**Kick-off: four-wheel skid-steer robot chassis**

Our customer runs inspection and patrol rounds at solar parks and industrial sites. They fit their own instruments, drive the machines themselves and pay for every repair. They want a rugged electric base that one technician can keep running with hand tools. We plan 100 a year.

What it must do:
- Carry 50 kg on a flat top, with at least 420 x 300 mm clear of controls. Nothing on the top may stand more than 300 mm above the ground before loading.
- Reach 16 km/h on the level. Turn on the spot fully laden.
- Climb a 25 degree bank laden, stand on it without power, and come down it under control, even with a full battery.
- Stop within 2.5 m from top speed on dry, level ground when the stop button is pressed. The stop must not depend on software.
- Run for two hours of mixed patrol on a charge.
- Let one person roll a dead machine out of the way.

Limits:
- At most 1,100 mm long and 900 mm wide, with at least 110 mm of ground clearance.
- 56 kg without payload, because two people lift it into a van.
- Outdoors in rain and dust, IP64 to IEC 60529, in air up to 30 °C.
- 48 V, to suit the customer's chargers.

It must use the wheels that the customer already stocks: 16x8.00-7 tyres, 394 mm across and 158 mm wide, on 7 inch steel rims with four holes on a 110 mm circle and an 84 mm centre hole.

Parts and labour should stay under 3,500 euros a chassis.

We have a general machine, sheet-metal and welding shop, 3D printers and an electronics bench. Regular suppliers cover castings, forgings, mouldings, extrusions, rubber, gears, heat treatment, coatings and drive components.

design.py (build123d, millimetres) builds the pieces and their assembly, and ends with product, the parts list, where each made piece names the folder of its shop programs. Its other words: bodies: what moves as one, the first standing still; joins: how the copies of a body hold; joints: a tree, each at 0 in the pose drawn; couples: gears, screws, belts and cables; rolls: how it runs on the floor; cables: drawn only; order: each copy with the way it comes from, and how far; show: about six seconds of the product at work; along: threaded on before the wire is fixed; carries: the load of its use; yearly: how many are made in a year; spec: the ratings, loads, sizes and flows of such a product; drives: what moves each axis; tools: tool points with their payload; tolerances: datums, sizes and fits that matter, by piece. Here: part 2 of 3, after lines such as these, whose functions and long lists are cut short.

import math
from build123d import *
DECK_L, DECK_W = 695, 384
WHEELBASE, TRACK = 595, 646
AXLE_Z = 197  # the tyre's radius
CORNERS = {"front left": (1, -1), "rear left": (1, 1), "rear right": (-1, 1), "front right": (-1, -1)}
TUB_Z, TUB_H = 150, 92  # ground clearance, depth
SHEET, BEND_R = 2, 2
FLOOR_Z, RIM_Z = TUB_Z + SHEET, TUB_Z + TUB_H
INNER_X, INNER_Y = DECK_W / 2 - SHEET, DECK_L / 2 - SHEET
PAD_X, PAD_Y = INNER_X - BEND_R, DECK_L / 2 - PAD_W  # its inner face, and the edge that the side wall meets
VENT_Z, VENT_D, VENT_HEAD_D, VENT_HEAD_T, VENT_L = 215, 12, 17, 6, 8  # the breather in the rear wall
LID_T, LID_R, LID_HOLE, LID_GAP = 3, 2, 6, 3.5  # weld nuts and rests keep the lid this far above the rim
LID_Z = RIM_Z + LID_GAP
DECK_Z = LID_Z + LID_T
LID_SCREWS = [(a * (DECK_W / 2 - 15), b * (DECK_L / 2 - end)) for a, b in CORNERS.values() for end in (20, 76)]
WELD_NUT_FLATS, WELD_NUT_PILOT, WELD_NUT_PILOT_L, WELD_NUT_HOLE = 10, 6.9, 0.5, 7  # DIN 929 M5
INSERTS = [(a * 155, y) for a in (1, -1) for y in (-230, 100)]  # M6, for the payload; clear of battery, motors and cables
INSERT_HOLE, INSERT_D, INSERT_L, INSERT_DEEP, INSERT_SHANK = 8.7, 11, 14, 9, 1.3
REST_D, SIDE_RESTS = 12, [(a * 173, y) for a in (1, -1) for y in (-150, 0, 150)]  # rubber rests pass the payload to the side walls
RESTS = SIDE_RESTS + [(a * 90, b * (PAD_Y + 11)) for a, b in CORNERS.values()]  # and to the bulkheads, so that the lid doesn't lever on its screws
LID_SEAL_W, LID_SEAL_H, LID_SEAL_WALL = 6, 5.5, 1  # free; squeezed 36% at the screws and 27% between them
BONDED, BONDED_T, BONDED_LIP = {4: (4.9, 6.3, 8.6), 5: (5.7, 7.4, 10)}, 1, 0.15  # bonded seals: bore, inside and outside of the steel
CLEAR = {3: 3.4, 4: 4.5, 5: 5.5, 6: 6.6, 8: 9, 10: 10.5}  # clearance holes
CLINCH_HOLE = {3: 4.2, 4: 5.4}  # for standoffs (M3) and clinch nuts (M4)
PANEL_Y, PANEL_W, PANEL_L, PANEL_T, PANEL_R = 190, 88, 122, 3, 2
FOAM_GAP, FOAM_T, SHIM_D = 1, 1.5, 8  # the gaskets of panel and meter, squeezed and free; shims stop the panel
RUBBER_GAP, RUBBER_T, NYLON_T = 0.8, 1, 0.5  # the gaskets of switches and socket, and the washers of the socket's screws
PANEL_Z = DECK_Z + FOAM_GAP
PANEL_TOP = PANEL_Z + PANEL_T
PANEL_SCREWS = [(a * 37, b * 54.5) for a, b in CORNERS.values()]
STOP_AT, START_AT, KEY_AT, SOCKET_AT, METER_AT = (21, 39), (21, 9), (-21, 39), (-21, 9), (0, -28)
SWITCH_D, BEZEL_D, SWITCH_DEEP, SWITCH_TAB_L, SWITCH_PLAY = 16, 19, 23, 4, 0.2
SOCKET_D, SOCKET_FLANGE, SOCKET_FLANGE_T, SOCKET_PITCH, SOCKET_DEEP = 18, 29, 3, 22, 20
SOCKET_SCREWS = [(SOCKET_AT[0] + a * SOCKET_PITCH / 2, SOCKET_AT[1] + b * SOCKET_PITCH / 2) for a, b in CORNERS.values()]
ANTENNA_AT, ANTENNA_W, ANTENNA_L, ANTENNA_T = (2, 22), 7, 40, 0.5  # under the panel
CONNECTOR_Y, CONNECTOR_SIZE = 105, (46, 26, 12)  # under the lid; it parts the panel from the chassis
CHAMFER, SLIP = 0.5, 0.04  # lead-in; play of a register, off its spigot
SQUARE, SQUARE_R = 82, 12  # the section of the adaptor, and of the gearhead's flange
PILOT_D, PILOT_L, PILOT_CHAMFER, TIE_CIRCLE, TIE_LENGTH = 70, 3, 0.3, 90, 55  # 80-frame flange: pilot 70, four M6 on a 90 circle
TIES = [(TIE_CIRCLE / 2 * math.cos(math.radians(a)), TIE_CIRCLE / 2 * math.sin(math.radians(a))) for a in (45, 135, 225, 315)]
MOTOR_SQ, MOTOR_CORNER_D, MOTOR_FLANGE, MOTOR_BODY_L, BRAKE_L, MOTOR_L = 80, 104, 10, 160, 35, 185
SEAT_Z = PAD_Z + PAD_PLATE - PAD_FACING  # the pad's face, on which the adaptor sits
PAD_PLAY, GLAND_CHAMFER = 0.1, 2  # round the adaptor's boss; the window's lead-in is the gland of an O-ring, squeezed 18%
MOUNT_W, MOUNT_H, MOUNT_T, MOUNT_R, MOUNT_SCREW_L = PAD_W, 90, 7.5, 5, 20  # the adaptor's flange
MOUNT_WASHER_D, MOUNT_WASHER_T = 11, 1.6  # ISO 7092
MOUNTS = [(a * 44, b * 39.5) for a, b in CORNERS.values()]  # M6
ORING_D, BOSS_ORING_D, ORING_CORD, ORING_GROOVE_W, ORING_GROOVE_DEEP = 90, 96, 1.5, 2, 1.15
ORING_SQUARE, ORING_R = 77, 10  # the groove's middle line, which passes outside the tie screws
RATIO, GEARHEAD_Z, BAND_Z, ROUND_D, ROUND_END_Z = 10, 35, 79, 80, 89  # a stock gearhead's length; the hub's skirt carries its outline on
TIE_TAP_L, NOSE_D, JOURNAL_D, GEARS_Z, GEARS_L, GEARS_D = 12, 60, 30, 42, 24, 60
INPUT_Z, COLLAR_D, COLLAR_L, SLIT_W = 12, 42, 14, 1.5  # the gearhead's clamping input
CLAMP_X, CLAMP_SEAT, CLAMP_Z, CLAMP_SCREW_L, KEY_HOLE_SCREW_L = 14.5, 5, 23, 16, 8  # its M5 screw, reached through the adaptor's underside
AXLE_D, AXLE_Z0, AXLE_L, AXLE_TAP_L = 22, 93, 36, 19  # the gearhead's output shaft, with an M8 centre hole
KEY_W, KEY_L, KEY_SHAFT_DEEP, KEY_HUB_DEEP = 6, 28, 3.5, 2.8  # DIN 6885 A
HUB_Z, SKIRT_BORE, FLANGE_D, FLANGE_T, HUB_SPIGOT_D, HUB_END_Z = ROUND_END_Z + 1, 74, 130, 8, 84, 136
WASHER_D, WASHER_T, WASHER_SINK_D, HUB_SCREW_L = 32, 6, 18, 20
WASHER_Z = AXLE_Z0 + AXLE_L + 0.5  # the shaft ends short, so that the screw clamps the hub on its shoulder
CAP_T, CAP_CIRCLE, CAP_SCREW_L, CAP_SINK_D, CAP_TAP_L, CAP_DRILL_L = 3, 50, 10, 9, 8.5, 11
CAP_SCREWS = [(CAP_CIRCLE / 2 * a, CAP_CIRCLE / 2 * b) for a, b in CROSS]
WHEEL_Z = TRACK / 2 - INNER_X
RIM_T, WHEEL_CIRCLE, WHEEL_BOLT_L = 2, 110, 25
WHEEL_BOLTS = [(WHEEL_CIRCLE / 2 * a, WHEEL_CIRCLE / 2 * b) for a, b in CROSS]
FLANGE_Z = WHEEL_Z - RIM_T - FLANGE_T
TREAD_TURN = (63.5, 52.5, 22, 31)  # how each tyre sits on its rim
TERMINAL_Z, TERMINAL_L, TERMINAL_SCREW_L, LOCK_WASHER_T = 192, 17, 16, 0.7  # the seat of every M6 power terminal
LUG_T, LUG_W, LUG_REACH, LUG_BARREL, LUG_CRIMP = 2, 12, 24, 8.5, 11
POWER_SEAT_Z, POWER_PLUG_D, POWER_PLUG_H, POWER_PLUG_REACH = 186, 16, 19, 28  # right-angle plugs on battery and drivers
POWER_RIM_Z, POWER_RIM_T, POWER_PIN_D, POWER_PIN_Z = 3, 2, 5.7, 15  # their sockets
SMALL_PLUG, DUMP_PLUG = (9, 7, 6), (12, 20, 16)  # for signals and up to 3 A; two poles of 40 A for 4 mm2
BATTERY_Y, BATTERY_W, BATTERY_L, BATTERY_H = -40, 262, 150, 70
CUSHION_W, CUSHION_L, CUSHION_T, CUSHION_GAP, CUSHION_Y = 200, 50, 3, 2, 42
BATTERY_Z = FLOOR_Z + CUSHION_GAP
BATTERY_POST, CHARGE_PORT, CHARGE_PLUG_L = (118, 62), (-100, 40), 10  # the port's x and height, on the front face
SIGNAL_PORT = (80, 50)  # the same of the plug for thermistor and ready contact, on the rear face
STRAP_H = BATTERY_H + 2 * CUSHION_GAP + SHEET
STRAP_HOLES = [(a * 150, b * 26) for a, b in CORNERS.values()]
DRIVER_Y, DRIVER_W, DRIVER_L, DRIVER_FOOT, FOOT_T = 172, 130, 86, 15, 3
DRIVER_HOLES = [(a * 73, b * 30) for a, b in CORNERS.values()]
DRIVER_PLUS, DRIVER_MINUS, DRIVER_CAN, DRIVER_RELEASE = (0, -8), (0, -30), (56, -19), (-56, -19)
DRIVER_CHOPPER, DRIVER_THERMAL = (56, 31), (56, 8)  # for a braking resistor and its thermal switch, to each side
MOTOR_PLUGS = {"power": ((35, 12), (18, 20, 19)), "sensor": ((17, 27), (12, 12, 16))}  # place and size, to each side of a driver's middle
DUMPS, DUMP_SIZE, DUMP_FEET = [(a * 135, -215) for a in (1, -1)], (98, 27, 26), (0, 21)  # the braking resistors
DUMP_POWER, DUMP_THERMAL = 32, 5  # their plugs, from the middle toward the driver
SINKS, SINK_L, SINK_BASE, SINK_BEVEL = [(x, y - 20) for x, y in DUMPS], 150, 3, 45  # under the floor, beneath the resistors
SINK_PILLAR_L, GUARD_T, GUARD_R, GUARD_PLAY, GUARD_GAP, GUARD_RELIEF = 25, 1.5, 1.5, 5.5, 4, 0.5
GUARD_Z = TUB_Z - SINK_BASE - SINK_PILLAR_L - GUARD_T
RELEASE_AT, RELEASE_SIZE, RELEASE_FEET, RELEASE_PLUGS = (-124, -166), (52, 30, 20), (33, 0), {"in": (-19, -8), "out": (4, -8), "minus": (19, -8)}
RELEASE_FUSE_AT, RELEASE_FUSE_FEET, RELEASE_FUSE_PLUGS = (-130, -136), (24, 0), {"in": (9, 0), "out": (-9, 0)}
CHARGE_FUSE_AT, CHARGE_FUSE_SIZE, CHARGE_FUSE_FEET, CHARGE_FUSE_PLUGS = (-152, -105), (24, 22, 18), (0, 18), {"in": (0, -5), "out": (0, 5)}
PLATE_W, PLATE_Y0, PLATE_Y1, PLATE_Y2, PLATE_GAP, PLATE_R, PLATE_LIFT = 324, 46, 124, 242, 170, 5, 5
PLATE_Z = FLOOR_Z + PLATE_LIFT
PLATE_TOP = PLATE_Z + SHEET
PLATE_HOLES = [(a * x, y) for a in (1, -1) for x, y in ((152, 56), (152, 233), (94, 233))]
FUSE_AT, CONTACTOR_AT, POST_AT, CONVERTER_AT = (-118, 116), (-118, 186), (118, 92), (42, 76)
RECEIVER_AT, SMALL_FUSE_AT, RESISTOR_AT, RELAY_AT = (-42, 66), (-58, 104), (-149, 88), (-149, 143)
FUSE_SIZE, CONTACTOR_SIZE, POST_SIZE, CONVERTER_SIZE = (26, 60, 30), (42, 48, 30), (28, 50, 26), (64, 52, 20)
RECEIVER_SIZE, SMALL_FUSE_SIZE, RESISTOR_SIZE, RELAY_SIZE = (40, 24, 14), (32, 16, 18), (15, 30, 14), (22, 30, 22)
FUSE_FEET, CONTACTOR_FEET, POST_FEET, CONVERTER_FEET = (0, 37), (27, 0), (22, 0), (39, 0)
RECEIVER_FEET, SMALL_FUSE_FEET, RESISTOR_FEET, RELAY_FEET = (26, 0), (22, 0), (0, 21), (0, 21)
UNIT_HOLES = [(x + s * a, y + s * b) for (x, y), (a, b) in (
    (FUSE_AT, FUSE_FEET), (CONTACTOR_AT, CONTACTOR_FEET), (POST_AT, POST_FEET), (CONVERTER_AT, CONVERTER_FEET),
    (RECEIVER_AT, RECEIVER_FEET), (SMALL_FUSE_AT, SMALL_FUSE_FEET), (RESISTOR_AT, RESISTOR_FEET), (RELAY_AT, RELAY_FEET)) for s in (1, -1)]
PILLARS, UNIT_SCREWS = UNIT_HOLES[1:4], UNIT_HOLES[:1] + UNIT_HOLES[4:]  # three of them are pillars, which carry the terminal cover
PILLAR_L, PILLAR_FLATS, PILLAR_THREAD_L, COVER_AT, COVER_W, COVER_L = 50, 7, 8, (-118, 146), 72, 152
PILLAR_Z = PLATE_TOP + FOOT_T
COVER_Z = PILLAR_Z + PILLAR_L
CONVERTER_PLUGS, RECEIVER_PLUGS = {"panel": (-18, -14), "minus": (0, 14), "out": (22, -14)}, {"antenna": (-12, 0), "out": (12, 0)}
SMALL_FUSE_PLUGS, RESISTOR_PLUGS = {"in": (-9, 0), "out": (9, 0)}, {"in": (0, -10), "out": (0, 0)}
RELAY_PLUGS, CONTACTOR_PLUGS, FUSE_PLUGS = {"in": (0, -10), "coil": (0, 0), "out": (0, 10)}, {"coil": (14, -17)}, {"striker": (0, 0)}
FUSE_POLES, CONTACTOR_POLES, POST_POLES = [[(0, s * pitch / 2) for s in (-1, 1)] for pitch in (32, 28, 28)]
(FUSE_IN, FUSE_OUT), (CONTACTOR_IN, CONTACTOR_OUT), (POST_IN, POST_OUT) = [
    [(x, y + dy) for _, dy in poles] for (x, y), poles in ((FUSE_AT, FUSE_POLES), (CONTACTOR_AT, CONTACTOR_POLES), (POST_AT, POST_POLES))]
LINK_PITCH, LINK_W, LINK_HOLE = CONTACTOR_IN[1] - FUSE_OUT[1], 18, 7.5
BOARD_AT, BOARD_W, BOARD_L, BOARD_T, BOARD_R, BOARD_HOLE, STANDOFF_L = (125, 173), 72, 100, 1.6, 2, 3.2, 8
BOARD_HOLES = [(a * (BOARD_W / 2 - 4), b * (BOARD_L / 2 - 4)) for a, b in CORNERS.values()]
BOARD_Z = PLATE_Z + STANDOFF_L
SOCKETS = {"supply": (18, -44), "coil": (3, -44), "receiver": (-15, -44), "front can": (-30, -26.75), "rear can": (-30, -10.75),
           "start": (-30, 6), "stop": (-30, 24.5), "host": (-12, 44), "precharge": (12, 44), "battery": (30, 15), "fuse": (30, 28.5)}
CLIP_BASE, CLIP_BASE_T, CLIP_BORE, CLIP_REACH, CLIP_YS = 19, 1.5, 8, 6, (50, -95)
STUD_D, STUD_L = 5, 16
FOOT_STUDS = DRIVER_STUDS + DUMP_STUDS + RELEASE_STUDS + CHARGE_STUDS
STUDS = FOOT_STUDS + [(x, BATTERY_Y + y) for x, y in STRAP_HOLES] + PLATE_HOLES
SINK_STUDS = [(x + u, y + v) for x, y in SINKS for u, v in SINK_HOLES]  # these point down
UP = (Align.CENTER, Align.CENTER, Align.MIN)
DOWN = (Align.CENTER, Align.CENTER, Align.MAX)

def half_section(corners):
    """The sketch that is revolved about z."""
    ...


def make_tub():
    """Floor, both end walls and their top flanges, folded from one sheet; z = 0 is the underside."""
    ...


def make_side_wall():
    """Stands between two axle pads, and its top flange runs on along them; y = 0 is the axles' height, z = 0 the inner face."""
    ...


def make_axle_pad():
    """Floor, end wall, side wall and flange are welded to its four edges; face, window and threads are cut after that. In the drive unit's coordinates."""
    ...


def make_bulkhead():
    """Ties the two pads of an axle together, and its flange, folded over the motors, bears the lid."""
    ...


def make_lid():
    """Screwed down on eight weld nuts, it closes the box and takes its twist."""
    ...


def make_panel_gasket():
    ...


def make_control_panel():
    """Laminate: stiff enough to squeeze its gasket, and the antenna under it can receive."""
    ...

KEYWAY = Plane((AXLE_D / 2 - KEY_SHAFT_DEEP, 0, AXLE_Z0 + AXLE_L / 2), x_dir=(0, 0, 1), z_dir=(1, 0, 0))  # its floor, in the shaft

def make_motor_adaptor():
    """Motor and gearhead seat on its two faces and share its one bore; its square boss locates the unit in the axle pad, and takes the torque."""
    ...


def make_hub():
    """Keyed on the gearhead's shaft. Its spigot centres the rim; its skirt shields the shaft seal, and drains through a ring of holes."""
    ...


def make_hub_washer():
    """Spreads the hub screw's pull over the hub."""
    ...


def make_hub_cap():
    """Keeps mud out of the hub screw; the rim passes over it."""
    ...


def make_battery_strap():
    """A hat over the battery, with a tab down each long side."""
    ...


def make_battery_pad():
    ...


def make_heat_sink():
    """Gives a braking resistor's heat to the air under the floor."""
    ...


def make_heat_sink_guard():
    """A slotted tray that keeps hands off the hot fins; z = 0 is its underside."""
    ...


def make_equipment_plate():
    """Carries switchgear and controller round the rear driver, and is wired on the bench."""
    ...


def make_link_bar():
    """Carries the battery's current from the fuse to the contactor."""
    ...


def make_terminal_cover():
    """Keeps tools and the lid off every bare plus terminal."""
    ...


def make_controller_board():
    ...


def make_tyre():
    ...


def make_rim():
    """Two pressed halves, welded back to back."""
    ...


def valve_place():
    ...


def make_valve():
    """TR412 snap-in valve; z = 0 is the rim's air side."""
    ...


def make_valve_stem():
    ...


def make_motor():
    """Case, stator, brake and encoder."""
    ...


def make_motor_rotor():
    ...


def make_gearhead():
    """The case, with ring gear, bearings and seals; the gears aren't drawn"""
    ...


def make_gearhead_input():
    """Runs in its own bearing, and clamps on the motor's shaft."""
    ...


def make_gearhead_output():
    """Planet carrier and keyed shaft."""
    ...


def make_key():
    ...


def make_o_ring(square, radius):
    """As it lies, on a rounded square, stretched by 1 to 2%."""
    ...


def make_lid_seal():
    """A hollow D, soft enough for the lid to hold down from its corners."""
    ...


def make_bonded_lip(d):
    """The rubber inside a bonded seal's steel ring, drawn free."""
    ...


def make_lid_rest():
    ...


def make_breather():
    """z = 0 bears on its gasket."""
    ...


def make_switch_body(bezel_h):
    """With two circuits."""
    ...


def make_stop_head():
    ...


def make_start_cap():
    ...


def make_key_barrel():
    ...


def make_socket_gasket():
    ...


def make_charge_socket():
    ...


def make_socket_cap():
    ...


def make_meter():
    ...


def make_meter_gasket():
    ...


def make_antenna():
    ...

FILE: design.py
# ---------------------------------------------------------------- Bought: power and radio
def keyed_plug(size):
    """A plug in its socket, with the key up one side; the two are drawn as one"""
    with BuildPart(mode=Mode.PRIVATE) as plug:
        Box(*size, align=UP)
        Box(size[0] + 1.2, size[1] + 1.2, size[2] / 3, align=UP)
        with Locations((size[0] / 2, 0)):
            Box(2, 2, size[2], align=UP)
    return plug.part


def power_socket():
    """A bare pin, and the rim that its plug latches under."""
    rim, top = POWER_PLUG_D / 2, POWER_RIM_Z + POWER_RIM_T
    with BuildPart(mode=Mode.PRIVATE) as socket:
        revolve(half_section([(0, 0), (rim - 1, 0), (rim - 1, POWER_RIM_Z), (rim, POWER_RIM_Z), (rim, top, CHAMFER), (POWER_PIN_D / 2, top),
                              (POWER_PIN_D / 2, POWER_PIN_Z, CHAMFER), (0, POWER_PIN_Z)]), Axis.Z)
    return socket.part


def make_power_plug():
    """Touch-safe, and free to turn on its pin; the cable leaves along x, at the axles' height."""
    rim, foot = POWER_PLUG_D / 2, POWER_RIM_Z + POWER_RIM_T
    with BuildPart() as plug:
        revolve(half_section([(0, foot), (rim, foot), (rim, POWER_PLUG_H, 1), (0, POWER_PLUG_H)]), Axis.Z)
        with Locations((0, 0, AXLE_Z - POWER_SEAT_Z)):
            Cylinder(5.5, POWER_PLUG_REACH, rotation=(0, 90, 0), align=UP)
        with BuildSketch(Plane.XZ):
            with BuildLine():
                Polyline((2 - rim, POWER_PLUG_H), (-rim - 1.7, POWER_PLUG_H), (-rim - 1.7, 1), (-rim - 0.5, 1), (0.5 - rim, POWER_RIM_Z - 0.1),
                         (-rim - 0.5, POWER_RIM_Z - 0.1), (-rim - 0.5, POWER_PLUG_H - 2), (2 - rim, POWER_PLUG_H - 2), close=True)  # the latch
            make_face()
        extrude(amount=2.5, both=True)
        Cylinder(POWER_PIN_D / 2, POWER_PIN_Z + CHAMFER, align=UP, mode=Mode.SUBTRACT)
    return plug.part


def make_unit(size, feet, plugs=(), terminals=(), hole=CLEAR[4]):
    """A cased unit with two feet, and keyed plugs or M6 terminals on top."""
    with BuildPart() as unit:
        with BuildSketch():
            RectangleRounded(size[0], size[1], 3)
        extrude(amount=size[2])
        chamfer(unit.edges().group_by(Axis.Z)[-1], 1)
        with BuildSketch():
            SlotCenterPoint((0, 0), feet, 11)
            with Locations(feet, (-feet[0], -feet[1])):
                Circle(hole / 2, mode=Mode.SUBTRACT)
        extrude(amount=FOOT_T)
        for x, y in plugs:
            with Locations((x, y, size[2])):
                add(keyed_plug(SMALL_PLUG))
        for x, y in terminals:
            with Locations((x, y, 0)):
                Cylinder(7, TERMINAL_Z - PLATE_TOP, align=UP)
            with Locations((x, y, TERMINAL_Z - PLATE_TOP)):
                Hole(3, TERMINAL_L)
    return unit.part


def make_braking_resistor():
    """One plug takes its current, the other its thermal switch's."""
    with BuildPart() as resistor:
        add(make_unit(DUMP_SIZE, DUMP_FEET, [(DUMP_THERMAL, 0)], hole=6))
        with Locations((DUMP_POWER, 0, DUMP_SIZE[2])):
            add(keyed_plug(DUMP_PLUG))
    return resistor.part


def make_driver():
    """Two channels, cooled through its base; all its plugs lift off upward, and the motors lie toward +y."""
    top = POWER_SEAT_Z - FLOOR_Z
    with BuildPart() as driver:
        with BuildSketch():
            RectangleRounded(DRIVER_W + 2 * DRIVER_FOOT, DRIVER_L, 3)
            with Locations(*DRIVER_HOLES):
                Circle(3, mode=Mode.SUBTRACT)
        extrude(amount=FOOT_T)
        Box(DRIVER_W, DRIVER_L, top, align=UP)
        with Locations((*DRIVER_PLUS, top), (*DRIVER_MINUS, top)):
            add(power_socket())
        with Locations((*DRIVER_CAN, top), (*DRIVER_RELEASE, top)):
            add(keyed_plug(SMALL_PLUG))
        for (x, y), size in (*MOTOR_PLUGS.values(), (DRIVER_CHOPPER, DUMP_PLUG), (DRIVER_THERMAL, SMALL_PLUG)):
            with Locations((x, y, top), (-x, y, top)):
                add(keyed_plug(size))
    return driver.part


def make_battery():
    seat = POWER_SEAT_Z - BATTERY_Z
    with BuildPart() as battery:
        Box(BATTERY_W, BATTERY_L, BATTERY_H, align=UP)
        fillet(battery.edges(), 3)
        with Locations(*[(s * BATTERY_POST[0], BATTERY_POST[1] + 4, seat) for s in (1, -1)]):
            Box(50, 40, BATTERY_H, align=UP, mode=Mode.SUBTRACT)
        with Locations(*[(s * BATTERY_POST[0], BATTERY_POST[1], seat) for s in (1, -1)]):
            add(power_socket())
        with Locations((CHARGE_PORT[0], -BATTERY_L / 2, CHARGE_PORT[1])):
            Box(16, CHARGE_PLUG_L, 8, align=(Align.CENTER, Align.MAX, Align.CENTER))  # XT60 charging plug
        with Locations(Pos(SIGNAL_PORT[0], BATTERY_L / 2, SIGNAL_PORT[1]) * Rot(-90, 0, 0)):
            add(keyed_plug(SMALL_PLUG))
    return battery.part


def make_panel_connector():
    """The socket sticks to the lid at z = 0; the plug, with its latch, is its -y half. The two are drawn as one"""
    w, l, h = CONNECTOR_SIZE
    with BuildPart() as connector:
        Box(w, l / 2, h, align=(Align.CENTER, Align.MIN, Align.MAX))
        with Locations((0, 0, -h / 2)):
            Box(w - 3, l, h - 3)
        with Locations((0, -l / 8, 1.5 - h)):
            Box(6, l / 2, 3, align=DOWN)
    return connector.part


def make_cable_clip():
    """z = 0 is its adhesive face; the cable runs along x."""
    with BuildPart() as clip:
        with BuildSketch():
            RectangleRounded(CLIP_BASE, CLIP_BASE, 2)
        extrude(amount=CLIP_BASE_T)
        with BuildSketch(Plane.YZ), Locations((0, CLIP_REACH)):
            Circle(CLIP_BORE / 2 + 1.2)
            Circle(CLIP_BORE / 2, mode=Mode.SUBTRACT)
            Rectangle(CLIP_BORE / 2, CLIP_BORE, align=(Align.CENTER, Align.MIN), mode=Mode.SUBTRACT)
        extrude(amount=4, both=True)
    return clip.part


def make_lug():
    """Tube lug for 16 mm2 and M6; the cable leaves along x."""
    with BuildPart() as lug:
        with BuildSketch():
            Circle(LUG_W / 2)
            with Locations((LUG_W / 4, 0)):
                Rectangle(LUG_W / 2 + 0.2, LUG_W)
            Circle(3.2, mode=Mode.SUBTRACT)
        extrude(amount=LUG_T)
        with BuildSketch(Plane.YZ.offset(LUG_W / 2)), Locations((0, LUG_T / 2)):
            RectangleRounded(LUG_W, LUG_T, 0.2 * LUG_T)
        with BuildSketch(Plane.YZ.offset(LUG_REACH - LUG_CRIMP)), Locations((0, LUG_BARREL / 2)):
            RectangleRounded(LUG_BARREL, LUG_BARREL, LUG_BARREL / 2 - 0.02)
        loft()
        with BuildSketch(Plane.YZ.offset(LUG_REACH - LUG_CRIMP)), Locations((0, LUG_BARREL / 2)):
            Circle(LUG_BARREL / 2)
        extrude(amount=LUG_CRIMP)
    return lug.part


# ---------------------------------------------------------------- Bought: fasteners
def make_cap_screw(d, length, head, key):
    with BuildPart() as screw:
        revolve(half_section([(0, -length), (d / 2, -length, 0.1 * d), (d / 2, 0), (head / 2, 0), (head / 2, d, 0.1 * d), (0, d)]), Axis.Z)
        with BuildSketch(Plane.XY.offset(d)):
            RegularPolygon(key / 2, 6, major_radius=False)
        extrude(amount=-0.55 * d, mode=Mode.SUBTRACT)
    return screw.part


def make_button_screw(d, length, head, key):
    high = 0.55 * d
    with BuildPart() as screw:
        with BuildSketch(Plane.XZ):
            with BuildLine():
                Polyline((0.2 * head, high), (0, high), (0, -length), (0.44 * d, -length), (d / 2, 0.06 * d - length), (d / 2, 0), (head / 2, 0), (head / 2, 0.15 * high))
                RadiusArc((head / 2, 0.15 * high), (0.2 * head, high), -0.6 * head)
            make_face()
        revolve(axis=Axis.Z)
        with BuildSketch(Plane.XY.offset(high)):
            RegularPolygon(key / 2, 6, major_radius=False)
        extrude(amount=-0.6 * high, mode=Mode.SUBTRACT)
    return screw.part


def make_sunk_screw(d, length, key):
    head = 2.24 * d
    with BuildPart() as screw:
        revolve(half_section([(0, -length), (d / 2, -length, 0.1 * d), (d / 2, (d - head) / 2), (head / 2, 0), (0, 0)]), Axis.Z)
        with BuildSketch():
            RegularPolygon(key / 2, 6, major_radius=False)
        extrude(amount=-0.4 * d, mode=Mode.SUBTRACT)
    return screw.part


def make_nut(d, flats, high, with_insert=0):
    with BuildPart() as nut:
        with BuildSketch():
            RegularPolygon(flats / 2, 6, major_radius=False)
        extrude(amount=high)
        if with_insert:
            Cylinder(0.47 * flats, with_insert, align=UP)
        Cylinder(d / 2, 2 * high, align=UP, mode=Mode.SUBTRACT)
    return nut.part


def make_weld_nut():
    with BuildPart() as nut:
        with BuildSketch():
            RegularPolygon(WELD_NUT_FLATS / 2, 6, major_radius=False, rotation=30)
        extrude(amount=LID_GAP)
        Cylinder(WELD_NUT_PILOT / 2, WELD_NUT_PILOT_L, align=DOWN)
        Cylinder(2.5, 2 * LID_GAP, mode=Mode.SUBTRACT)
    return nut.part


def make_pillar():
    with BuildPart() as pillar:
        with BuildSketch():
            RegularPolygon(PILLAR_FLATS / 2, 6, major_radius=False)
        extrude(amount=PILLAR_L)
        revolve(half_section([(0, -PILLAR_THREAD_L), (2, -PILLAR_THREAD_L, 0.4), (2, 0), (0, 0)]), Axis.Z)
        with Locations((0, 0, PILLAR_L)):
            Hole(2, PILLAR_THREAD_L)
    return pillar.part


def make_clinch_nut(d, outside):
    with BuildPart() as nut:
        revolve(half_section([(d / 2, -0.9), (CLINCH_HOLE[d] / 2, -0.9), (CLINCH_HOLE[d] / 2, 0), (outside / 2, 0), (outside / 2, 2), (d / 2, 2)]), Axis.Z)
    return nut.part


def make_payload_insert():
    """Closed at its end; z = 0 bears on the lid's underside."""
    with BuildPart() as insert:
        revolve(half_section([(0, INSERT_L), (INSERT_D / 2, INSERT_L, CHAMFER), (INSERT_D / 2, 0), (INSERT_HOLE / 2, 0), (INSERT_HOLE / 2, -INSERT_SHANK),
                              (3, -INSERT_SHANK), (3, INSERT_DEEP), (0, INSERT_DEEP)]), Axis.Z)
    return insert.part


def make_sleeve(bore, outside, length):
    with BuildPart() as sleeve:
        Cylinder(outside / 2, length, align=UP)
        Cylinder(bore / 2, length, align=UP, mode=Mode.SUBTRACT)
    return sleeve.part


def make_pin(d, length):
    with BuildPart() as pin:
        revolve(half_section([(0, 0), (d / 2, 0), (d / 2, length, 0.6), (0, length)]), Axis.Z)
    return pin.part


# ---------------------------------------------------------------- Places
def outward(x, y):
    """z along the axle, away from the middle; y up."""
    side = math.copysign(1, x)
    return Plane((x, y, AXLE_Z), x_dir=(0, side, 0), z_dir=(side, 0, 0)).location


UNITS = [outward(a * INNER_X, b * WHEELBASE / 2) for a, b in CORNERS.values()]
TYRES = [Plane((a * TRACK / 2, b * WHEELBASE / 2, AXLE_Z), x_dir=(0, 1, 0), z_dir=(1, 0, 0)).location * Rot(0, 0, turn) for (a, b), turn in zip(CORNERS.values(), TREAD_TURN)]
MOTORS = [unit * Rot(0, 0, 180 * (a * b > 0)) for unit, (a, b) in zip(UNITS, CORNERS.values())]  # each with its leads on the bulkhead's side
VENT = Pos(0, DECK_L / 2, VENT_Z) * Rot(-90, 0, 0)
BULKHEADS = [Rot(0, 0, turn) * Pos(0, PAD_Y + SHEET, FLOOR_Z) * Rot(90, 0, 0) for turn in (180, 0)]
DRIVERS = [Rot(0, 0, turn) * Pos(0, DRIVER_Y, FLOOR_Z) for turn in (180, 0)]
PANEL = Pos(0, PANEL_Y, PANEL_TOP)
CONTROLS, CONTROL_GASKETS = PANEL * Pos(0, 0, RUBBER_GAP), PANEL * Pos(0, 0, (RUBBER_GAP - RUBBER_T) / 2)
LID_SEATS, PANEL_SEATS = [Pos(x, y, DECK_Z) for x, y in LID_SCREWS], [PANEL * Pos(x, y) for x, y in PANEL_SCREWS]
OVER = Rot(180, 0, 0)
FRONT_PLUS, REAR_PLUS = [(0, s * (DRIVER_Y + DRIVER_PLUS[1])) for s in (-1, 1)]
FRONT_MINUS, REAR_MINUS = [(0, s * (DRIVER_Y + DRIVER_MINUS[1])) for s in (-1, 1)]
BATTERY_PLUS, BATTERY_MINUS = [(s * BATTERY_POST[0], BATTERY_Y + BATTERY_POST[1]) for s in (-1, 1)]
# Each power terminal, and which way each lug on it points, from the lowest up; and the same of each power plug
LUGS = {FUSE_IN: (180,), CONTACTOR_OUT: (-45, 180), POST_IN: (0,), POST_OUT: (180, 0)}
POWER_PLUGS = {FRONT_PLUS: 180, FRONT_MINUS: 0, REAR_PLUS: 180, REAR_MINUS: 0, BATTERY_PLUS: 180, BATTERY_MINUS: 0}
TERMINAL_SEATS = {at: TERMINAL_Z + len(ways) * LUG_T for at, ways in LUGS.items()} | {at: TERMINAL_Z + SHEET for at in (FUSE_OUT, CONTACTOR_IN)}
# Clips hold the front driver's power cables to the side walls, and its CAN cable, the rear driver's release lead and the charging leads to the battery strap
CLIPS = [Plane((s * INNER_X, y, TERMINAL_Z + LUG_T + LUG_BARREL / 2), x_dir=(0, 1, 0), z_dir=(-s, 0, 0)).location for s in (1, -1) for y in CLIP_YS]
RELEASE_X = RELEASE_AT[0] + RELEASE_PLUGS["out"][0]
CLIPS += [Pos(x, BATTERY_Y, FLOOR_Z + STRAP_H) * Rot(0, 0, 90) for x in (BOARD_AT[0] + SOCKETS["front can"][0], RELEASE_X, CHARGE_PORT[0])]
STUD_SEATS = [FLOOR_Z + FOOT_T] * len(FOOT_STUDS) + [FLOOR_Z + SHEET] * len(STRAP_HOLES) + [PLATE_TOP] * len(PLATE_HOLES)
# The O-ring round the adaptor's boss lies in the corner between boss, flange and the pad's chamfer
BOSS_ORING_AT = (GLAND_CHAMFER + PAD_PLAY) * (1 - math.sqrt(0.5))


def copies(piece, places):
    return [place * piece for place in places]


def in_units(piece, *places):
    """Copies in each of the four drive units."""
    return [unit * place * piece for unit in UNITS for place in places or (Pos(),)]


def at_height(points, z, turn=Pos()):
    return [Pos(x, y, z) * turn for x, y in points]


if __name__ == "__main__":
    assembly = Compound(children=[
        Pos(0, 0, TUB_Z) * make_tub(),  # Tub-1
        *copies(make_side_wall(), [outward(s * INNER_X, 0) for s in (1, -1)]),  # Side wall
        *in_units(make_axle_pad()),  # Axle pad
        *copies(make_bulkhead(), BULKHEADS),  # Bulkhead
        *copies(make_weld_nut(), at_height(LID_SCREWS, RIM_Z)),  # Weld nut
        *copies(make_pin(STUD_D, STUD_L), at_height(STUDS, TUB_Z) + at_height(SINK_STUDS, FLOOR_Z, OVER)),  # Floor stud
        VENT * Pos(0, 0, (RUBBER_GAP - RUBBER_T) / 2) * make_sleeve(VENT_D, VENT_HEAD_D, RUBBER_T),  # Breather gasket-1
        VENT * Pos(0, 0, RUBBER_GAP) * make_breather(),  # Breather-1
        VENT * Pos(0, 0, -SHEET) * OVER * make_nut(VENT_D, VENT_HEAD_D, 4),  # Breather nut-1
        *copies(make_lid_rest(), at_height(RESTS, RIM_Z)),  # Lid rest
        Pos(0, 0, RIM_Z + (LID_GAP - LID_SEAL_H) / 2) * make_lid_seal(),  # Lid seal-1
        Pos(0, 0, LID_Z) * make_lid(),  # Lid-1
        *copies(make_payload_insert(), at_height(INSERTS, LID_Z, OVER)),  # Payload insert
        *copies(make_sleeve(*BONDED[5][1:], BONDED_T), LID_SEATS),  # Lid screw seal ring
        *copies(make_bonded_lip(5), LID_SEATS),  # Lid screw seal lip
        *copies(make_cap_screw(5, 10, 8.5, 4), [seat * Pos(0, 0, BONDED_T) for seat in LID_SEATS]),  # Lid screw, thread lock
        Pos(0, PANEL_Y, DECK_Z + (FOAM_GAP - FOAM_T) / 2) * make_panel_gasket(),  # Panel gasket-1
        *copies(make_sleeve(4.1, SHIM_D, FOAM_GAP), [Pos(x, PANEL_Y + y, DECK_Z) for x, y in PANEL_SCREWS]),  # Panel stop shim
        Pos(0, PANEL_Y, PANEL_Z) * make_control_panel(),  # Control panel-1
        *copies(make_clinch_nut(4, 7.9), [Pos(x, PANEL_Y + y, LID_Z) * OVER for x, y in PANEL_SCREWS]),  # Lid nut
        *copies(make_sleeve(*BONDED[4][1:], BONDED_T), PANEL_SEATS),  # Panel screw seal ring
        *copies(make_bonded_lip(4), PANEL_SEATS),  # Panel screw seal lip
        *copies(make_button_screw(4, 10, 7.6, 2.5), [seat * Pos(0, 0, BONDED_T) for seat in PANEL_SEATS]),  # Panel screw, thread lock
        *copies(make_sleeve(SWITCH_D, BEZEL_D + 2, RUBBER_T), [CONTROL_GASKETS * Pos(*at) for at in (STOP_AT, START_AT, KEY_AT)]),  # Switch gasket
        CONTROLS * Pos(*STOP_AT) * make_switch_body(5),  # Emergency stop body-1
        CONTROLS * Pos(*STOP_AT) * make_stop_head(),  # Emergency stop button-1
        CONTROLS * Pos(*START_AT) * make_switch_body(3),  # Start button body-1
        CONTROLS * Pos(*START_AT) * make_start_cap(),  # Start button-1
        CONTROLS * Pos(*KEY_AT) * make_switch_body(2.5),  # Key switch-1
        CONTROLS * Pos(*KEY_AT) * make_key_barrel(),  # Key switch barrel-1
        *copies(make_nut(SWITCH_D, 19, 3), [PANEL * Pos(*at, -PANEL_T) * OVER for at in (STOP_AT, START_AT, KEY_AT)]),  # Switch nut
        CONTROL_GASKETS * Pos(*SOCKET_AT) * make_socket_gasket(),  # Socket gasket-1
        CONTROLS * Pos(*SOCKET_AT) * make_charge_socket(),  # Charging socket-1
        CONTROLS * Pos(*SOCKET_AT) * make_socket_cap(),  # Charging socket cap-1
        *copies(make_sleeve(3.2, 7, NYLON_T), [CONTROLS * Pos(x, y, SOCKET_FLANGE_T) for x, y in SOCKET_SCREWS]),  # Socket sealing washer
        *copies(make_button_screw(3, 12, 5.7, 2), [CONTROLS * Pos(x, y, SOCKET_FLANGE_T + NYLON_T) for x, y in SOCKET_SCREWS]),  # Socket screw
        *copies(make_nut(3, 5.5, 2.4, 4), [PANEL * Pos(x, y, -PANEL_T) * OVER for x, y in SOCKET_SCREWS]),  # Socket nut
        PANEL * Pos(*METER_AT, (FOAM_GAP - FOAM_T) / 2) * make_meter_gasket(),  # Meter gasket-1
        PANEL * Pos(*METER_AT, FOAM_GAP) * make_meter(),  # Battery meter-1
        PANEL * Pos(*ANTENNA_AT, -PANEL_T) * make_antenna(),  # Antenna-1
        Pos(0, CONNECTOR_Y, LID_Z) * make_panel_connector(),  # Panel connector-1
        *copies(make_motor(), MOTORS),  # Motor
        *in_units(make_motor_rotor()),  # Motor rotor
        *in_units(make_motor_adaptor()),  # Motor adaptor
        *in_units(make_o_ring(SQUARE + 2 * BOSS_ORING_AT, SQUARE_R + BOSS_ORING_AT), Pos(0, 0, SEAT_Z - BOSS_ORING_AT)),  # Pad O-ring
        *in_units(make_o_ring(ORING_SQUARE, ORING_R), Pos(0, 0, GEARHEAD_Z - ORING_GROOVE_DEEP / 2)),  # Gearhead O-ring
        *in_units(make_gearhead()),  # Gearhead
        *in_units(make_gearhead_input()),  # Gearhead input
        *in_units(make_gearhead_output()),  # Gearhead output
        *in_units(make_cap_screw(5, CLAMP_SCREW_L, 8.5, 4), Pos(CLAMP_X, -CLAMP_SEAT, CLAMP_Z) * Rot(90, 0, 0)),  # Clamp screw, thread lock
        *in_units(make_button_screw(6, KEY_HOLE_SCREW_L, 10.5, 4), Pos(CLAMP_X, -SQUARE / 2, CLAMP_Z) * Rot(90, 0, 0)),  # Key hole screw, thread lock
        *in_units(make_cap_screw(6, TIE_LENGTH, 10, 5), *at_height(TIES, -MOTOR_FLANGE, OVER)),  # Tie screw, thread lock
        *in_units(make_sleeve(6.4, MOUNT_WASHER_D, MOUNT_WASHER_T), *at_height(MOUNTS, SEAT_Z + MOUNT_T)),  # Mount washer
        *in_units(make_cap_screw(6, MOUNT_SCREW_L, 10, 5), *at_height(MOUNTS, SEAT_Z + MOUNT_T + MOUNT_WASHER_T)),  # Mount screw, thread lock
        *in_units(make_key(), KEYWAY.location),  # Hub key
        *in_units(make_hub()),  # Hub
        *in_units(make_hub_washer(), Pos(0, 0, WASHER_Z)),  # Hub washer
        *in_units(make_sunk_screw(8, HUB_SCREW_L, 5), Pos(0, 0, WASHER_Z + WASHER_T - 0.04)),  # Hub screw, thread lock
        *in_units(make_hub_cap(), Pos(0, 0, HUB_END_Z)),  # Hub cap
        *in_units(make_sunk_screw(4, CAP_SCREW_L, 2.5), *at_height(CAP_SCREWS, HUB_END_Z + CAP_T - 0.02)),  # Hub cap screw, thread lock
        *in_units(make_rim(), Pos(0, 0, WHEEL_Z)),  # Rim
        *copies(make_tyre(), TYRES),  # Tyre
        *in_units(make_valve(), Pos(0, 0, WHEEL_Z) * valve_place()),  # Tyre valve
        *in_units(make_valve_stem(), Pos(0, 0, WHEEL_Z) * valve_place()),  # Tyre valve stem
        *in_units(make_button_screw(10, WHEEL_BOLT_L, 17.5, 6), *at_height(WHEEL_BOLTS, WHEEL_Z + RIM_T)),  # Wheel screw
        *in_units(make_nut(10, 16, 8.4, 11.4), *at_height(WHEEL_BOLTS, FLANGE_Z, OVER)),  # Wheel nut
        *copies(make_driver(), DRIVERS),  # Motor driver
        *copies(make_braking_resistor(), [Pos(x, y, FLOOR_Z) * Rot(0, 0, 180 * (x > 0)) for x, y in DUMPS]),  # Braking resistor
        *copies(make_heat_sink(), at_height(SINKS, TUB_Z, Rot(-90, 0, 0))),  # Heat sink
        *copies(make_nut(5, 8, SINK_PILLAR_L), at_height(SINK_STUDS, TUB_Z - SINK_BASE, OVER)),  # Heat sink pillar, thread lock
        *copies(make_heat_sink_guard(), at_height(SINKS, GUARD_Z)),  # Heat sink guard
        *copies(make_button_screw(5, 8, 9.5, 3), at_height(SINK_STUDS, GUARD_Z, OVER)),  # Guard screw, thread lock
        Pos(*RELEASE_AT, FLOOR_Z) * make_unit(RELEASE_SIZE, RELEASE_FEET, RELEASE_PLUGS.values(), hole=6),  # Brake release converter-1
        Pos(*RELEASE_FUSE_AT, FLOOR_Z) * make_unit(SMALL_FUSE_SIZE, RELEASE_FUSE_FEET, RELEASE_FUSE_PLUGS.values(), hole=6),  # Brake release fuse-1
        Pos(*CHARGE_FUSE_AT, FLOOR_Z) * make_unit(CHARGE_FUSE_SIZE, CHARGE_FUSE_FEET, CHARGE_FUSE_PLUGS.values(), hole=6),  # Charging fuse-1
        Pos(0, BATTERY_Y, BATTERY_Z) * make_battery(),  # Battery-1
        *copies(make_battery_pad(), [Pos(0, BATTERY_Y + y, z + (CUSHION_GAP - CUSHION_T) / 2) for y, z in ((-CUSHION_Y, FLOOR_Z), (CUSHION_Y, FLOOR_Z), (0, BATTERY_Z + BATTERY_H))]),  # Battery pad
        Pos(0, BATTERY_Y, FLOOR_Z) * make_battery_strap(),  # Battery strap-1
        *copies(make_sleeve(5.3, 10, PLATE_LIFT), at_height(PLATE_HOLES, FLOOR_Z)),  # Plate spacer
        Pos(0, 0, PLATE_Z) * make_equipment_plate(),  # Equipment plate-1
        *copies(make_nut(5, 8, 4.7, 6.2), [Pos(x, y, z) for (x, y), z in zip(STUDS, STUD_SEATS)]),  # Stud nut
        *copies(make_clinch_nut(4, 7.9), at_height(UNIT_HOLES, PLATE_Z, OVER)),  # Plate nut
        *copies(make_cap_screw(4, 8, 7, 3), at_height(UNIT_SCREWS, PILLAR_Z)),  # Unit screw, nylon patch
        Pos(*FUSE_AT, PLATE_TOP) * make_unit(FUSE_SIZE, FUSE_FEET, FUSE_PLUGS.values(), FUSE_POLES),  # Main fuse-1
        Pos(*CONTACTOR_AT, PLATE_TOP) * make_unit(CONTACTOR_SIZE, CONTACTOR_FEET, CONTACTOR_PLUGS.values(), CONTACTOR_POLES),  # Contactor-1
        Pos(*POST_AT, PLATE_TOP) * make_unit(POST_SIZE, POST_FEET, terminals=POST_POLES),  # Minus post-1

        Pos(*CONVERTER_AT, PLATE_TOP) * make_unit(CONVERTER_SIZE, CONVERTER_FEET, CONVERTER_PLUGS.values()),  # DC converter-1
        Pos(*RECEIVER_AT, PLATE_TOP) * make_unit(RECEIVER_SIZE, RECEIVER_FEET, RECEIVER_PLUGS.values()),  # Radio receiver-1
        Pos(*SMALL_FUSE_AT, PLATE_TOP) * make_unit(SMALL_FUSE_SIZE, SMALL_FUSE_FEET, SMALL_FUSE_PLUGS.values()),  # Control fuse-1
        Pos(*RESISTOR_AT, PLATE_TOP) * make_unit(RESISTOR_SIZE, RESISTOR_FEET, RESISTOR_PLUGS.values()),  # Precharge resistor-1
        Pos(*RELAY_AT, PLATE_TOP) * make_unit(RELAY_SIZE, RELAY_FEET, RELAY_PLUGS.values()),  # Precharge relay-1
        *copies(make_pillar(), at_height(PILLARS, PILLAR_Z)),  # Cover pillar
        Pos(0, 0, COVER_Z) * make_terminal_cover(),  # Terminal cover-1
        *copies(make_button_screw(4, 8, 7.6, 2.5), at_height(PILLARS, COVER_Z + SHEET)),  # Cover screw, nylon patch
        *copies(make_power_plug(), [Pos(*at, POWER_SEAT_Z) * Rot(0, 0, way) for at, way in POWER_PLUGS.items()]),  # Power plug
        Pos(FUSE_OUT[0], FUSE_OUT[1] + LINK_PITCH / 2, TERMINAL_Z) * make_link_bar(),  # Link bar-1
        *copies(make_lug(), [Pos(*at, TERMINAL_Z + k * LUG_T) * Rot(0, 0, way) for at, ways in LUGS.items() for k, way in enumerate(ways)]),  # Cable lug
        *copies(make_sleeve(6.4, 10, LOCK_WASHER_T), [Pos(*at, z) for at, z in TERMINAL_SEATS.items()]),  # Terminal lock washer
        *copies(make_cap_screw(6, TERMINAL_SCREW_L, 10, 5), [Pos(*at, z + LOCK_WASHER_T) for at, z in TERMINAL_SEATS.items()]),  # Terminal screw
        *copies(make_cable_clip(), CLIPS),  # Cable clip
        *copies(make_sleeve(3, CLINCH_HOLE[3], STANDOFF_L), [Pos(*BOARD_AT) * Pos(x, y, PLATE_Z) for x, y in BOARD_HOLES]),  # Board standoff
        Pos(*BOARD_AT, BOARD_Z) * make_controller_board(),  # Controller board-1
        *copies(make_button_screw(3, 6, 5.7, 2), [Pos(*BOARD_AT) * Pos(x, y, BOARD_Z + BOARD_T) for x, y in BOARD_HOLES]),  # Board screw, thread lock
    ])


# ---------------------------------------------------------------- Product
def named(piece, count, unit=0):
    """The names of count copies; in the drive units, those of one unit."""
    return [f"{piece}-{unit * count + k + 1}" for k in range(count)]


def put(what, way=None, travel=0, **more):
    step = {"put": [what] if isinstance(what, str) else what, **more}
    return {**step, "from": list(way), "travel": travel} if way else step


def bonded(screw, count):
    """Ring and lip of each bonded seal go on as one."""
    return [put([f"{screw} seal {piece}-{k + 1}" for piece in ("ring", "lip")], ABOVE, 30) for k in range(count)]


def made(folder, material, finish):
    return {"folder": folder, "material": material, "finish": finish}


def bought(name, material, finish, grams, **more):
    return {"bought": name, "material": material, "finish": finish, "grams": grams, **more}


def thread(d, pitch, start, end, male=False):
    return {"male": male, "d": d, "pitch": pitch, "from": list(start), "to": list(end)}


def tapped(points, z, deep):
    """M6 holes along z."""
    return [thread(6, 1, (x, y, z), (x, y, z + deep)) for x, y in points]


def terminals(points):
    return tapped(points, TERMINAL_Z - PLATE_TOP, -TERMINAL_L)


ABOVE, BELOW = (0, 0, 1), (0, 0, -1)
YELLOW, SLATE = "#f2ae0a paint", "#454c59 paint"
SWITCH_THREAD = [thread(SWITCH_D, 1, (0, 0, 0), (0, 0, -14), male=True)]
MOTOR = ("brushless servo motor 80 frame, 48 V 1100 W, 4.2 N m at 2500 rpm, plain shaft 19 x 35, with spring-applied brake 4 N m (24 V 10 W, 500 J a stop), "
         "thermistor, Hall sensors, 1024-line encoder, and flexible flying leads for power and sensors, each ending in a keyed plug")
GEARHEAD = ("planetary gearbox 80 frame, 10:1, 50 N m (100 N m peak), bearings for 2 kN and 120 N m of tilt, greased for life, IP65, without motor flange; "
            "clamping input for a 19 shaft, corrosion-proof output shaft 22 x 36 with keyway")
WHEEL = "ATV wheel: tubeless tyre 16x8.00-7 on a steel rim, 4 x 110, with valve TR412, 80 kg"
STOP = "emergency stop button 16 mm, 24 mm head, twist release, 2 NC, 3 A, IP65"
START = "panel push button 16 mm, momentary, green, lit 12 V, 3 A, IP65"
KEY = "panel key switch 16 mm, 3 positions (run maintained, off, brake release with spring return), 2 NO, 60 V 3 A, IP65"
SOCKET = "charging socket, flanged, 2 pins, 60 V 10 A, IP67, with cap"
BONDED_M4, BONDED_M5 = "bonded seal M4, 4.9 x 8.6 x 1, nitrile", "bonded seal M5, 5.7 x 10 x 1, nitrile"

pieces = {
    "Tub": made("tub", "mild steel S235", YELLOW),
    "Side wall": made("side_wall", "mild steel S235", YELLOW),
    "Axle pad": made("axle_pad", "mild steel S235", YELLOW),
    "Bulkhead": made("bulkhead", "mild steel S235", YELLOW),
    "Lid": made("lid", "aluminium 5052-H32", SLATE),
    "Panel gasket": made("panel_gasket", "foam", "black foam"),  # closed-cell EPDM sponge
    "Control panel": made("control_panel", "phenolic laminate", SLATE),
    "Motor adaptor": made("motor_adaptor", "aluminium 6061-T6", "black paint"),
    "Hub": made("hub", "aluminium 7075-T6", "aluminium"),  # the key bears on it with 66 MPa at rated torque, 132 at peak
    "Hub washer": made("hub_washer", "mild steel S235", "zinc steel"),
    "Hub cap": made("hub_cap", "aluminium 5052-H32", "aluminium"),
    "Battery strap": made("battery_strap", "aluminium 5052-H32", "aluminium"),
    "Battery pad": made("battery_pad", "foam", "black foam"),
    "Heat sink": made("heat_sink", "aluminium 6063-T6", "black anodised aluminium"),
    "Heat sink guard": made("heat_sink_guard", "aluminium 5052-H32", "aluminium"),
    "Equipment plate": made("equipment_plate", "aluminium 5052-H32", "aluminium"),
    "Link bar": made("link_bar", "copper", "tin"),
    "Terminal cover": made("terminal_cover", "PC V0", "clear"),
    "Controller board": made("controller_board", "FR4", "green plastic"),
    "Tyre": bought(WHEEL, "rubber NR", "#2b2b2d rubber", 2800),
    "Rim": bought(WHEEL, "steel DC01", "#d4d8dc paint", 1450),
    "Tyre valve": bought(WHEEL, "rubber EPDM", "black rubber", 5),
    "Tyre valve stem": bought(WHEEL, "brass", "brass", 4),
    "Motor": bought(MOTOR, "aluminium", "black paint", 2400),
    "Motor rotor": bought(MOTOR, "steel", "steel", 1300),
    "Gearhead": bought(GEARHEAD, "steel", "nickel", 1350, threads=tapped(TIES, GEARHEAD_Z, TIE_TAP_L)),
    "Gearhead input": bought(GEARHEAD, "steel", "steel", 200, threads=[thread(5, 0.8, (CLAMP_X, SLIT_W / 2, CLAMP_Z), (CLAMP_X, CLAMP_X, CLAMP_Z))]),
    "Gearhead output": bought(GEARHEAD, "alloy steel 42CrMo4", "nickel", 550, threads=[thread(8, 1.25, (0, 0, AXLE_Z0 + AXLE_L), (0, 0, AXLE_Z0 + AXLE_L - AXLE_TAP_L))]),
    "Hub key": bought(f"parallel key DIN6885 A {KEY_W} x {KEY_W} x {KEY_L}, steel C45", "steel C45", "bright steel", 7.55),
    "Gearhead O-ring": bought(f"O-ring {ORING_D} x {ORING_CORD}, NBR 70", "rubber NBR", "black rubber", 0.6),
    "Pad O-ring": bought(f"O-ring {BOSS_ORING_D} x {ORING_CORD}, NBR 70", "rubber NBR", "black rubber", 0.6),
    "Weld nut": bought("hexagon weld nut M5, DIN 929, unplated", "mild steel S235", YELLOW, 1.7, threads=[thread(5, 0.8, (0, 0, LID_GAP), (0, 0, -WELD_NUT_PILOT_L))]),
    "Lid rest": bought(f"self-adhesive rubber foot {REST_D} x {LID_GAP}", "rubber EPDM", "black rubber", 0.5),
    "Lid seal": bought(f"hollow D-profile seal {LID_SEAL_W} x {LID_SEAL_H}, EPDM sponge, self-adhesive, 0.06 N/mm, cut to length and bonded endless", "foam", "black foam", 18),
    "Breather": bought("screw-in pressure equalising vent M12 x 1.5, PTFE membrane, IP67", "PA6", "black plastic", 3, threads=[thread(VENT_D, 1.5, (0, 0, 0), (0, 0, -VENT_L), male=True)]),
    "Breather gasket": bought("flat sealing washer 12 x 17 x 1, EPDM", "rubber EPDM", "black rubber", 0.1),
    "Breather nut": bought("lock nut M12 x 1.5, nylon", "PA6", "black plastic", 1, threads=[thread(VENT_D, 1.5, (0, 0, 0), (0, 0, 4))]),
    "Lid screw seal ring": bought(BONDED_M5, "stainless steel 304", "stainless steel", 0.3),
    "Lid screw seal lip": bought(BONDED_M5, "rubber NBR", "black rubber", 0.02),
    "Panel screw seal ring": bought(BONDED_M4, "stainless steel 304", "stainless steel", 0.2),
    "Panel screw seal lip": bought(BONDED_M4, "rubber NBR", "black rubber", 0.02),
    "Panel stop shim": bought("shim ring 4 x 8 x 1, stainless, DIN 988", "stainless steel 304", "stainless steel", 0.3),
    "Emergency stop body": bought(STOP, "stainless steel 304", "chrome", 18, threads=SWITCH_THREAD),
    "Emergency stop button": bought(STOP, "PC", "#e0322a plastic", 5),
    "Start button body": bought(START, "PA6", "black plastic", 9, threads=SWITCH_THREAD),
    "Start button": bought(START, "PC", "#19b87a plastic", 2),
    "Key switch": bought(KEY, "stainless steel 304", "chrome", 20, threads=SWITCH_THREAD),
    "Key switch barrel": bought(KEY, "stainless steel 304", "chrome", 4),
    "Switch nut": bought("panel nut M16 x 1", "brass", "nickel", 3, threads=[thread(SWITCH_D, 1, (0, 0, 0), (0, 0, 3))]),
    "Charging socket": bought(SOCKET, "PA6", "black plastic", 18),
    "Charging socket cap": bought(SOCKET, "PA6", "black plastic", 4),
    "Battery meter": bought("battery meter, LCD, 8 to 70 V, snap-in, IP65 front", "ABS", "#23262b plastic", 18),
    "Switch gasket": bought("flat sealing washer 16 x 21 x 1, EPDM", "rubber EPDM", "black rubber", 0.1),
    "Socket gasket": bought("flange gasket of the charging socket, EPDM 1", "rubber EPDM", "black rubber", 0.6),
    "Meter gasket": bought("bezel gasket of the meter, EPDM sponge 1.5", "foam", "black foam", 0.1),
    "Antenna": bought("antenna 2.4 GHz, flexible circuit 40 x 7, self-adhesive, with coaxial lead", "FR4", "black plastic", 1),
    "Panel connector": bought("keyed, latching plug and socket, 20 poles of 9 A, on a self-adhesive base", "PA6", "white plastic", 16),
    "Motor driver": bought("brushless motor driver, two channels, 48 V, 2 x 30 A (60 A peak), CAN, with safe torque off input, two 24 V brake outputs "
                           "with a release input, two braking choppers on 40 A sockets with thermal switch inputs, battery current limit and temperature derating", "aluminium", "#33363b paint", 620),
    "Braking resistor": bought("braking resistor 2 ohm 150 W (1.6 kW for 10 s), aluminium housed, with a 40 A plug, and a thermal switch 110 C on a plug of its own",
                              "aluminium", "#c9a227 paint", 185),
    "Brake release converter": bought("isolated DC-DC converter 36 to 72 V in, 24 V 2.1 A out, potted, chassis mount", "aluminium", "aluminium", 65),
    "Brake release fuse": bought("blade fuse 58 V 2 A in its holder", "PA6", "black plastic", 15),
    "Charging fuse": bought("mini blade fuse 58 V 15 A (breaks 1000 A) in its holder, with two 6.3 mm tabs for insulated receptacles of 20 A", "PA6", "black plastic", 15),
    "Battery": bought("lithium-ion battery pack 48 V 20 Ah, 100 A, in a hard case, with touch-safe sockets, BMS protection with a separate charging port, "
                      "and a signal socket for its thermistor (10k NTC) and its ready contact (1 A, opens on any trip)", "ABS", "#2456a6 plastic", 4800),
    "Power plug": bought("right-angle battery plug 5.7 mm, 120 A, touch-safe, latching, keyed for plus or minus, crimped on 16 mm2", "PA6-GF30", "#e8741a plastic", 22),
    "Main fuse": bought("bolt-down fuse 58 V 100 A with striker, in its holder with a microswitch (1 A, opens when it blows)", "PA6-GF30", "black plastic", 70, threads=terminals(FUSE_POLES)),
    "Contactor": bought("DC contactor 72 V 150 A, coil 12 V 4 W", "PA6-GF30", "black plastic", 190, threads=terminals(CONTACTOR_POLES)),
    "Minus post": bought("insulated terminal post, two linked M6 poles, 160 A", "PA6-GF30", "black plastic", 55, threads=terminals(POST_POLES)),
    "DC converter": bought("DC-DC converter 48 V to 12 V, 3 A, potted", "aluminium", "aluminium", 110),
    "Radio receiver": bought("radio control receiver 2.4 GHz, 5 V, i-BUS serial, with U.FL antenna socket", "ABS", "black plastic", 15),
    "Control fuse": bought("blade fuse 58 V 3 A in its holder", "PA6", "black plastic", 14),
    "Precharge resistor": bought("wirewound resistor 10 ohm 25 W, aluminium housed", "aluminium", "#c9a227 paint", 14),
    "Precharge relay": bought("relay, 1 NO, 60 V DC 10 A, coil 12 V 1 W, chassis mount", "PA6", "black plastic", 30),
    "Cover pillar": bought(f"male-female hexagon standoff M4 x {PILLAR_L} + {PILLAR_THREAD_L}, {PILLAR_FLATS} across flats, brass", "brass", "nickel", 17, threads=[
        thread(4, 0.7, (0, 0, 0), (0, 0, -PILLAR_THREAD_L), male=True), thread(4, 0.7, (0, 0, PILLAR_L), (0, 0, PILLAR_L - PILLAR_THREAD_L))]),
    "Cable clip": bought("cable clip for 5 to 8 mm, nylon, self-adhesive, base 19 x 19", "PA6", "white plastic", 1),
    "Terminal lock washer": bought("serrated safety washer M6, 6.4 x 10 x 0.7", "spring steel", "zinc steel", 0.3),
    "Mount washer": bought(f"plain washer ISO 7092 M6, 6.4 x {MOUNT_WASHER_D} x {MOUNT_WASHER_T}, 300 HV", "steel C45", "zinc steel", 0.8),
    "Cable lug": bought("copper tube cable lug for 16 mm2 on M6, crimped", "copper", "tin", 7),
    "Plate spacer": bought("round spacer M5 x 5, bore 5.3, outside 10, aluminium", "aluminium", "aluminium", 0.8),
    "Payload insert": bought("closed self-clinching nut M6, stainless, for 3 mm aluminium sheet", "stainless steel 304", "stainless steel", 9,
                             threads=[thread(6, 1, (0, 0, -INSERT_SHANK), (0, 0, INSERT_DEEP))]),  # pressed in with anaerobic sealant
    "Lid nut": {"bought": "CLINCH M4"},
    "Plate nut": {"bought": "CLINCH M4"},
    "Floor stud": {"bought": f"STUD M5x{STUD_L}"},
    "Board standoff": {"bought": f"STANDOFF M3x{STANDOFF_L}"},
    "Lid screw, thread lock": {"bought": "ISO4762 M5x10", "finish": "stainless steel"},
    "Panel screw, thread lock": {"bought": "ISO7380 M4x10", "finish": "stainless steel"},
    "Socket sealing washer": {"bought": "NYLON M3"},
    "Socket screw": {"bought": "ISO7380 M3x12", "finish": "stainless steel"},
    "Socket nut": {"bought": "ISO10511 M3"},
    "Clamp screw, thread lock": {"bought": f"ISO4762 M5x{CLAMP_SCREW_L}"},  # 12.9; comes loose in the collar, and takes 9 N m once the motor is on
    "Key hole screw, thread lock": {"bought": f"ISO7380 M6x{KEY_HOLE_SCREW_L}", "finish": "stainless steel"},  # the thread lock seals it
    "Tie screw, thread lock": {"bought": f"ISO4762 M6x{TIE_LENGTH}"},  # 8.8, to 8 N m, on the bench
    "Mount screw, thread lock": {"bought": f"ISO4762 M6x{MOUNT_SCREW_L}", "finish": "zinc steel"},  # 8.8, to 10 N m; the thread lock seals its hole
    "Hub screw, thread lock": {"bought": f"ISO10642 M8x{HUB_SCREW_L}", "finish": "zinc steel"},  # 10.9, to 20 N m
    "Hub cap screw, thread lock": {"bought": f"ISO10642 M4x{CAP_SCREW_L}", "finish": "stainless steel"},
    "Wheel screw": {"bought": f"ISO7380 M10x{WHEEL_BOLT_L}", "finish": "blackened steel"},
    "Wheel nut": {"bought": "ISO7040 M10", "finish": "zinc steel"},
    "Stud nut": {"bought": "ISO7040 M5"},
    "Heat sink pillar, thread lock": bought(f"female hexagon standoff M5 x {SINK_PILLAR_L}, 8 across flats, stainless", "stainless steel 304", "stainless steel", 7,
                                            threads=[thread(5, 0.8, (0, 0, 0), (0, 0, SINK_PILLAR_L))]),
    "Guard screw, thread lock": {"bought": "ISO7380 M5x8", "finish": "stainless steel"},
    "Terminal screw": {"bought": f"ISO4762 M6x{TERMINAL_SCREW_L}", "finish": "zinc steel"},
    "Unit screw, nylon patch": {"bought": "ISO4762 M4x8"},  # bought with a dry locking patch: a liquid would crack the receiver's ABS case
    "Cover screw, nylon patch": {"bought": "ISO7380 M4x8"},
    "Board screw, thread lock": {"bought": "ISO7380 M3x6"},
}

bodies, joints, couples, drives, drive_steps, wheel_steps = {"frame": []}, [], [], [], [], []
# The tub's outer seams are welded watertight from outside and ground flush on the rim; the bulkheads are stitched, the nuts projection welded
joins = [["Tub-1", other, "weld"] for other in named("Side wall", 2) + named("Axle pad", 4) + named("Bulkhead", 2)]
for u, (a, b) in enumerate(CORNERS.values()):
    wall, pad, bulkhead = f"Side wall-{1 + (a < 0)}", f"Axle pad-{u + 1}", f"Bulkhead-{1 + (b > 0)}"
    joins += [[wall, pad, "weld"], [bulkhead, pad, "weld"], [bulkhead, wall, "weld"]] + [[nut, wall, "weld"] for nut in named("Weld nut", 2, u)]
for piece, count, sheet in (("Floor stud", len(STUDS + SINK_STUDS), "Tub-1"), ("Lid nut", 4, "Lid-1"), ("Payload insert", len(INSERTS), "Lid-1"), ("Plate nut", len(UNIT_HOLES), "Equipment plate-1"), ("Board standoff", 4, "Equipment plate-1")):
    joins += [[copy, sheet, "press"] for copy in named(piece, count)]
power_plugs = named("Power plug", len(POWER_PLUGS))
joins += [[plug, on, "snap"] for plug, on in zip(power_plugs, ["Motor driver-1"] * 2 + ["Motor driver-2"] * 2 + ["Battery-1"] * 2)]
joins += [["Battery meter-1", "Control panel-1", "snap"], ["Antenna-1", "Control panel-1", "glue"]]
joins += [["Battery pad-1", "Tub-1", "glue"], ["Battery pad-2", "Tub-1", "glue"], ["Battery pad-3", "Battery-1", "glue"]]  # self-adhesive
joins += [["Lid seal-1", on, "glue"] for on in ["Tub-1"] + named("Side wall", 2)]  # self-adhesive, as are rests, connector and clips
under_rests = [f"Side wall-{1 + (x < 0)}" if (x, y) in SIDE_RESTS else f"Bulkhead-{1 + (y > 0)}" for x, y in RESTS]
joins += [[rest, on, "glue"] for rest, on in zip(named("Lid rest", len(RESTS)), under_rests)] + [["Panel connector-1", "Lid-1", "glue"]]
joins += [[clip, on, "glue"] for clip, on in zip(named("Cable clip", len(CLIPS)), ["Side wall-1"] * 2 + ["Side wall-2"] * 2 + ["Battery strap-1"] * 3)]
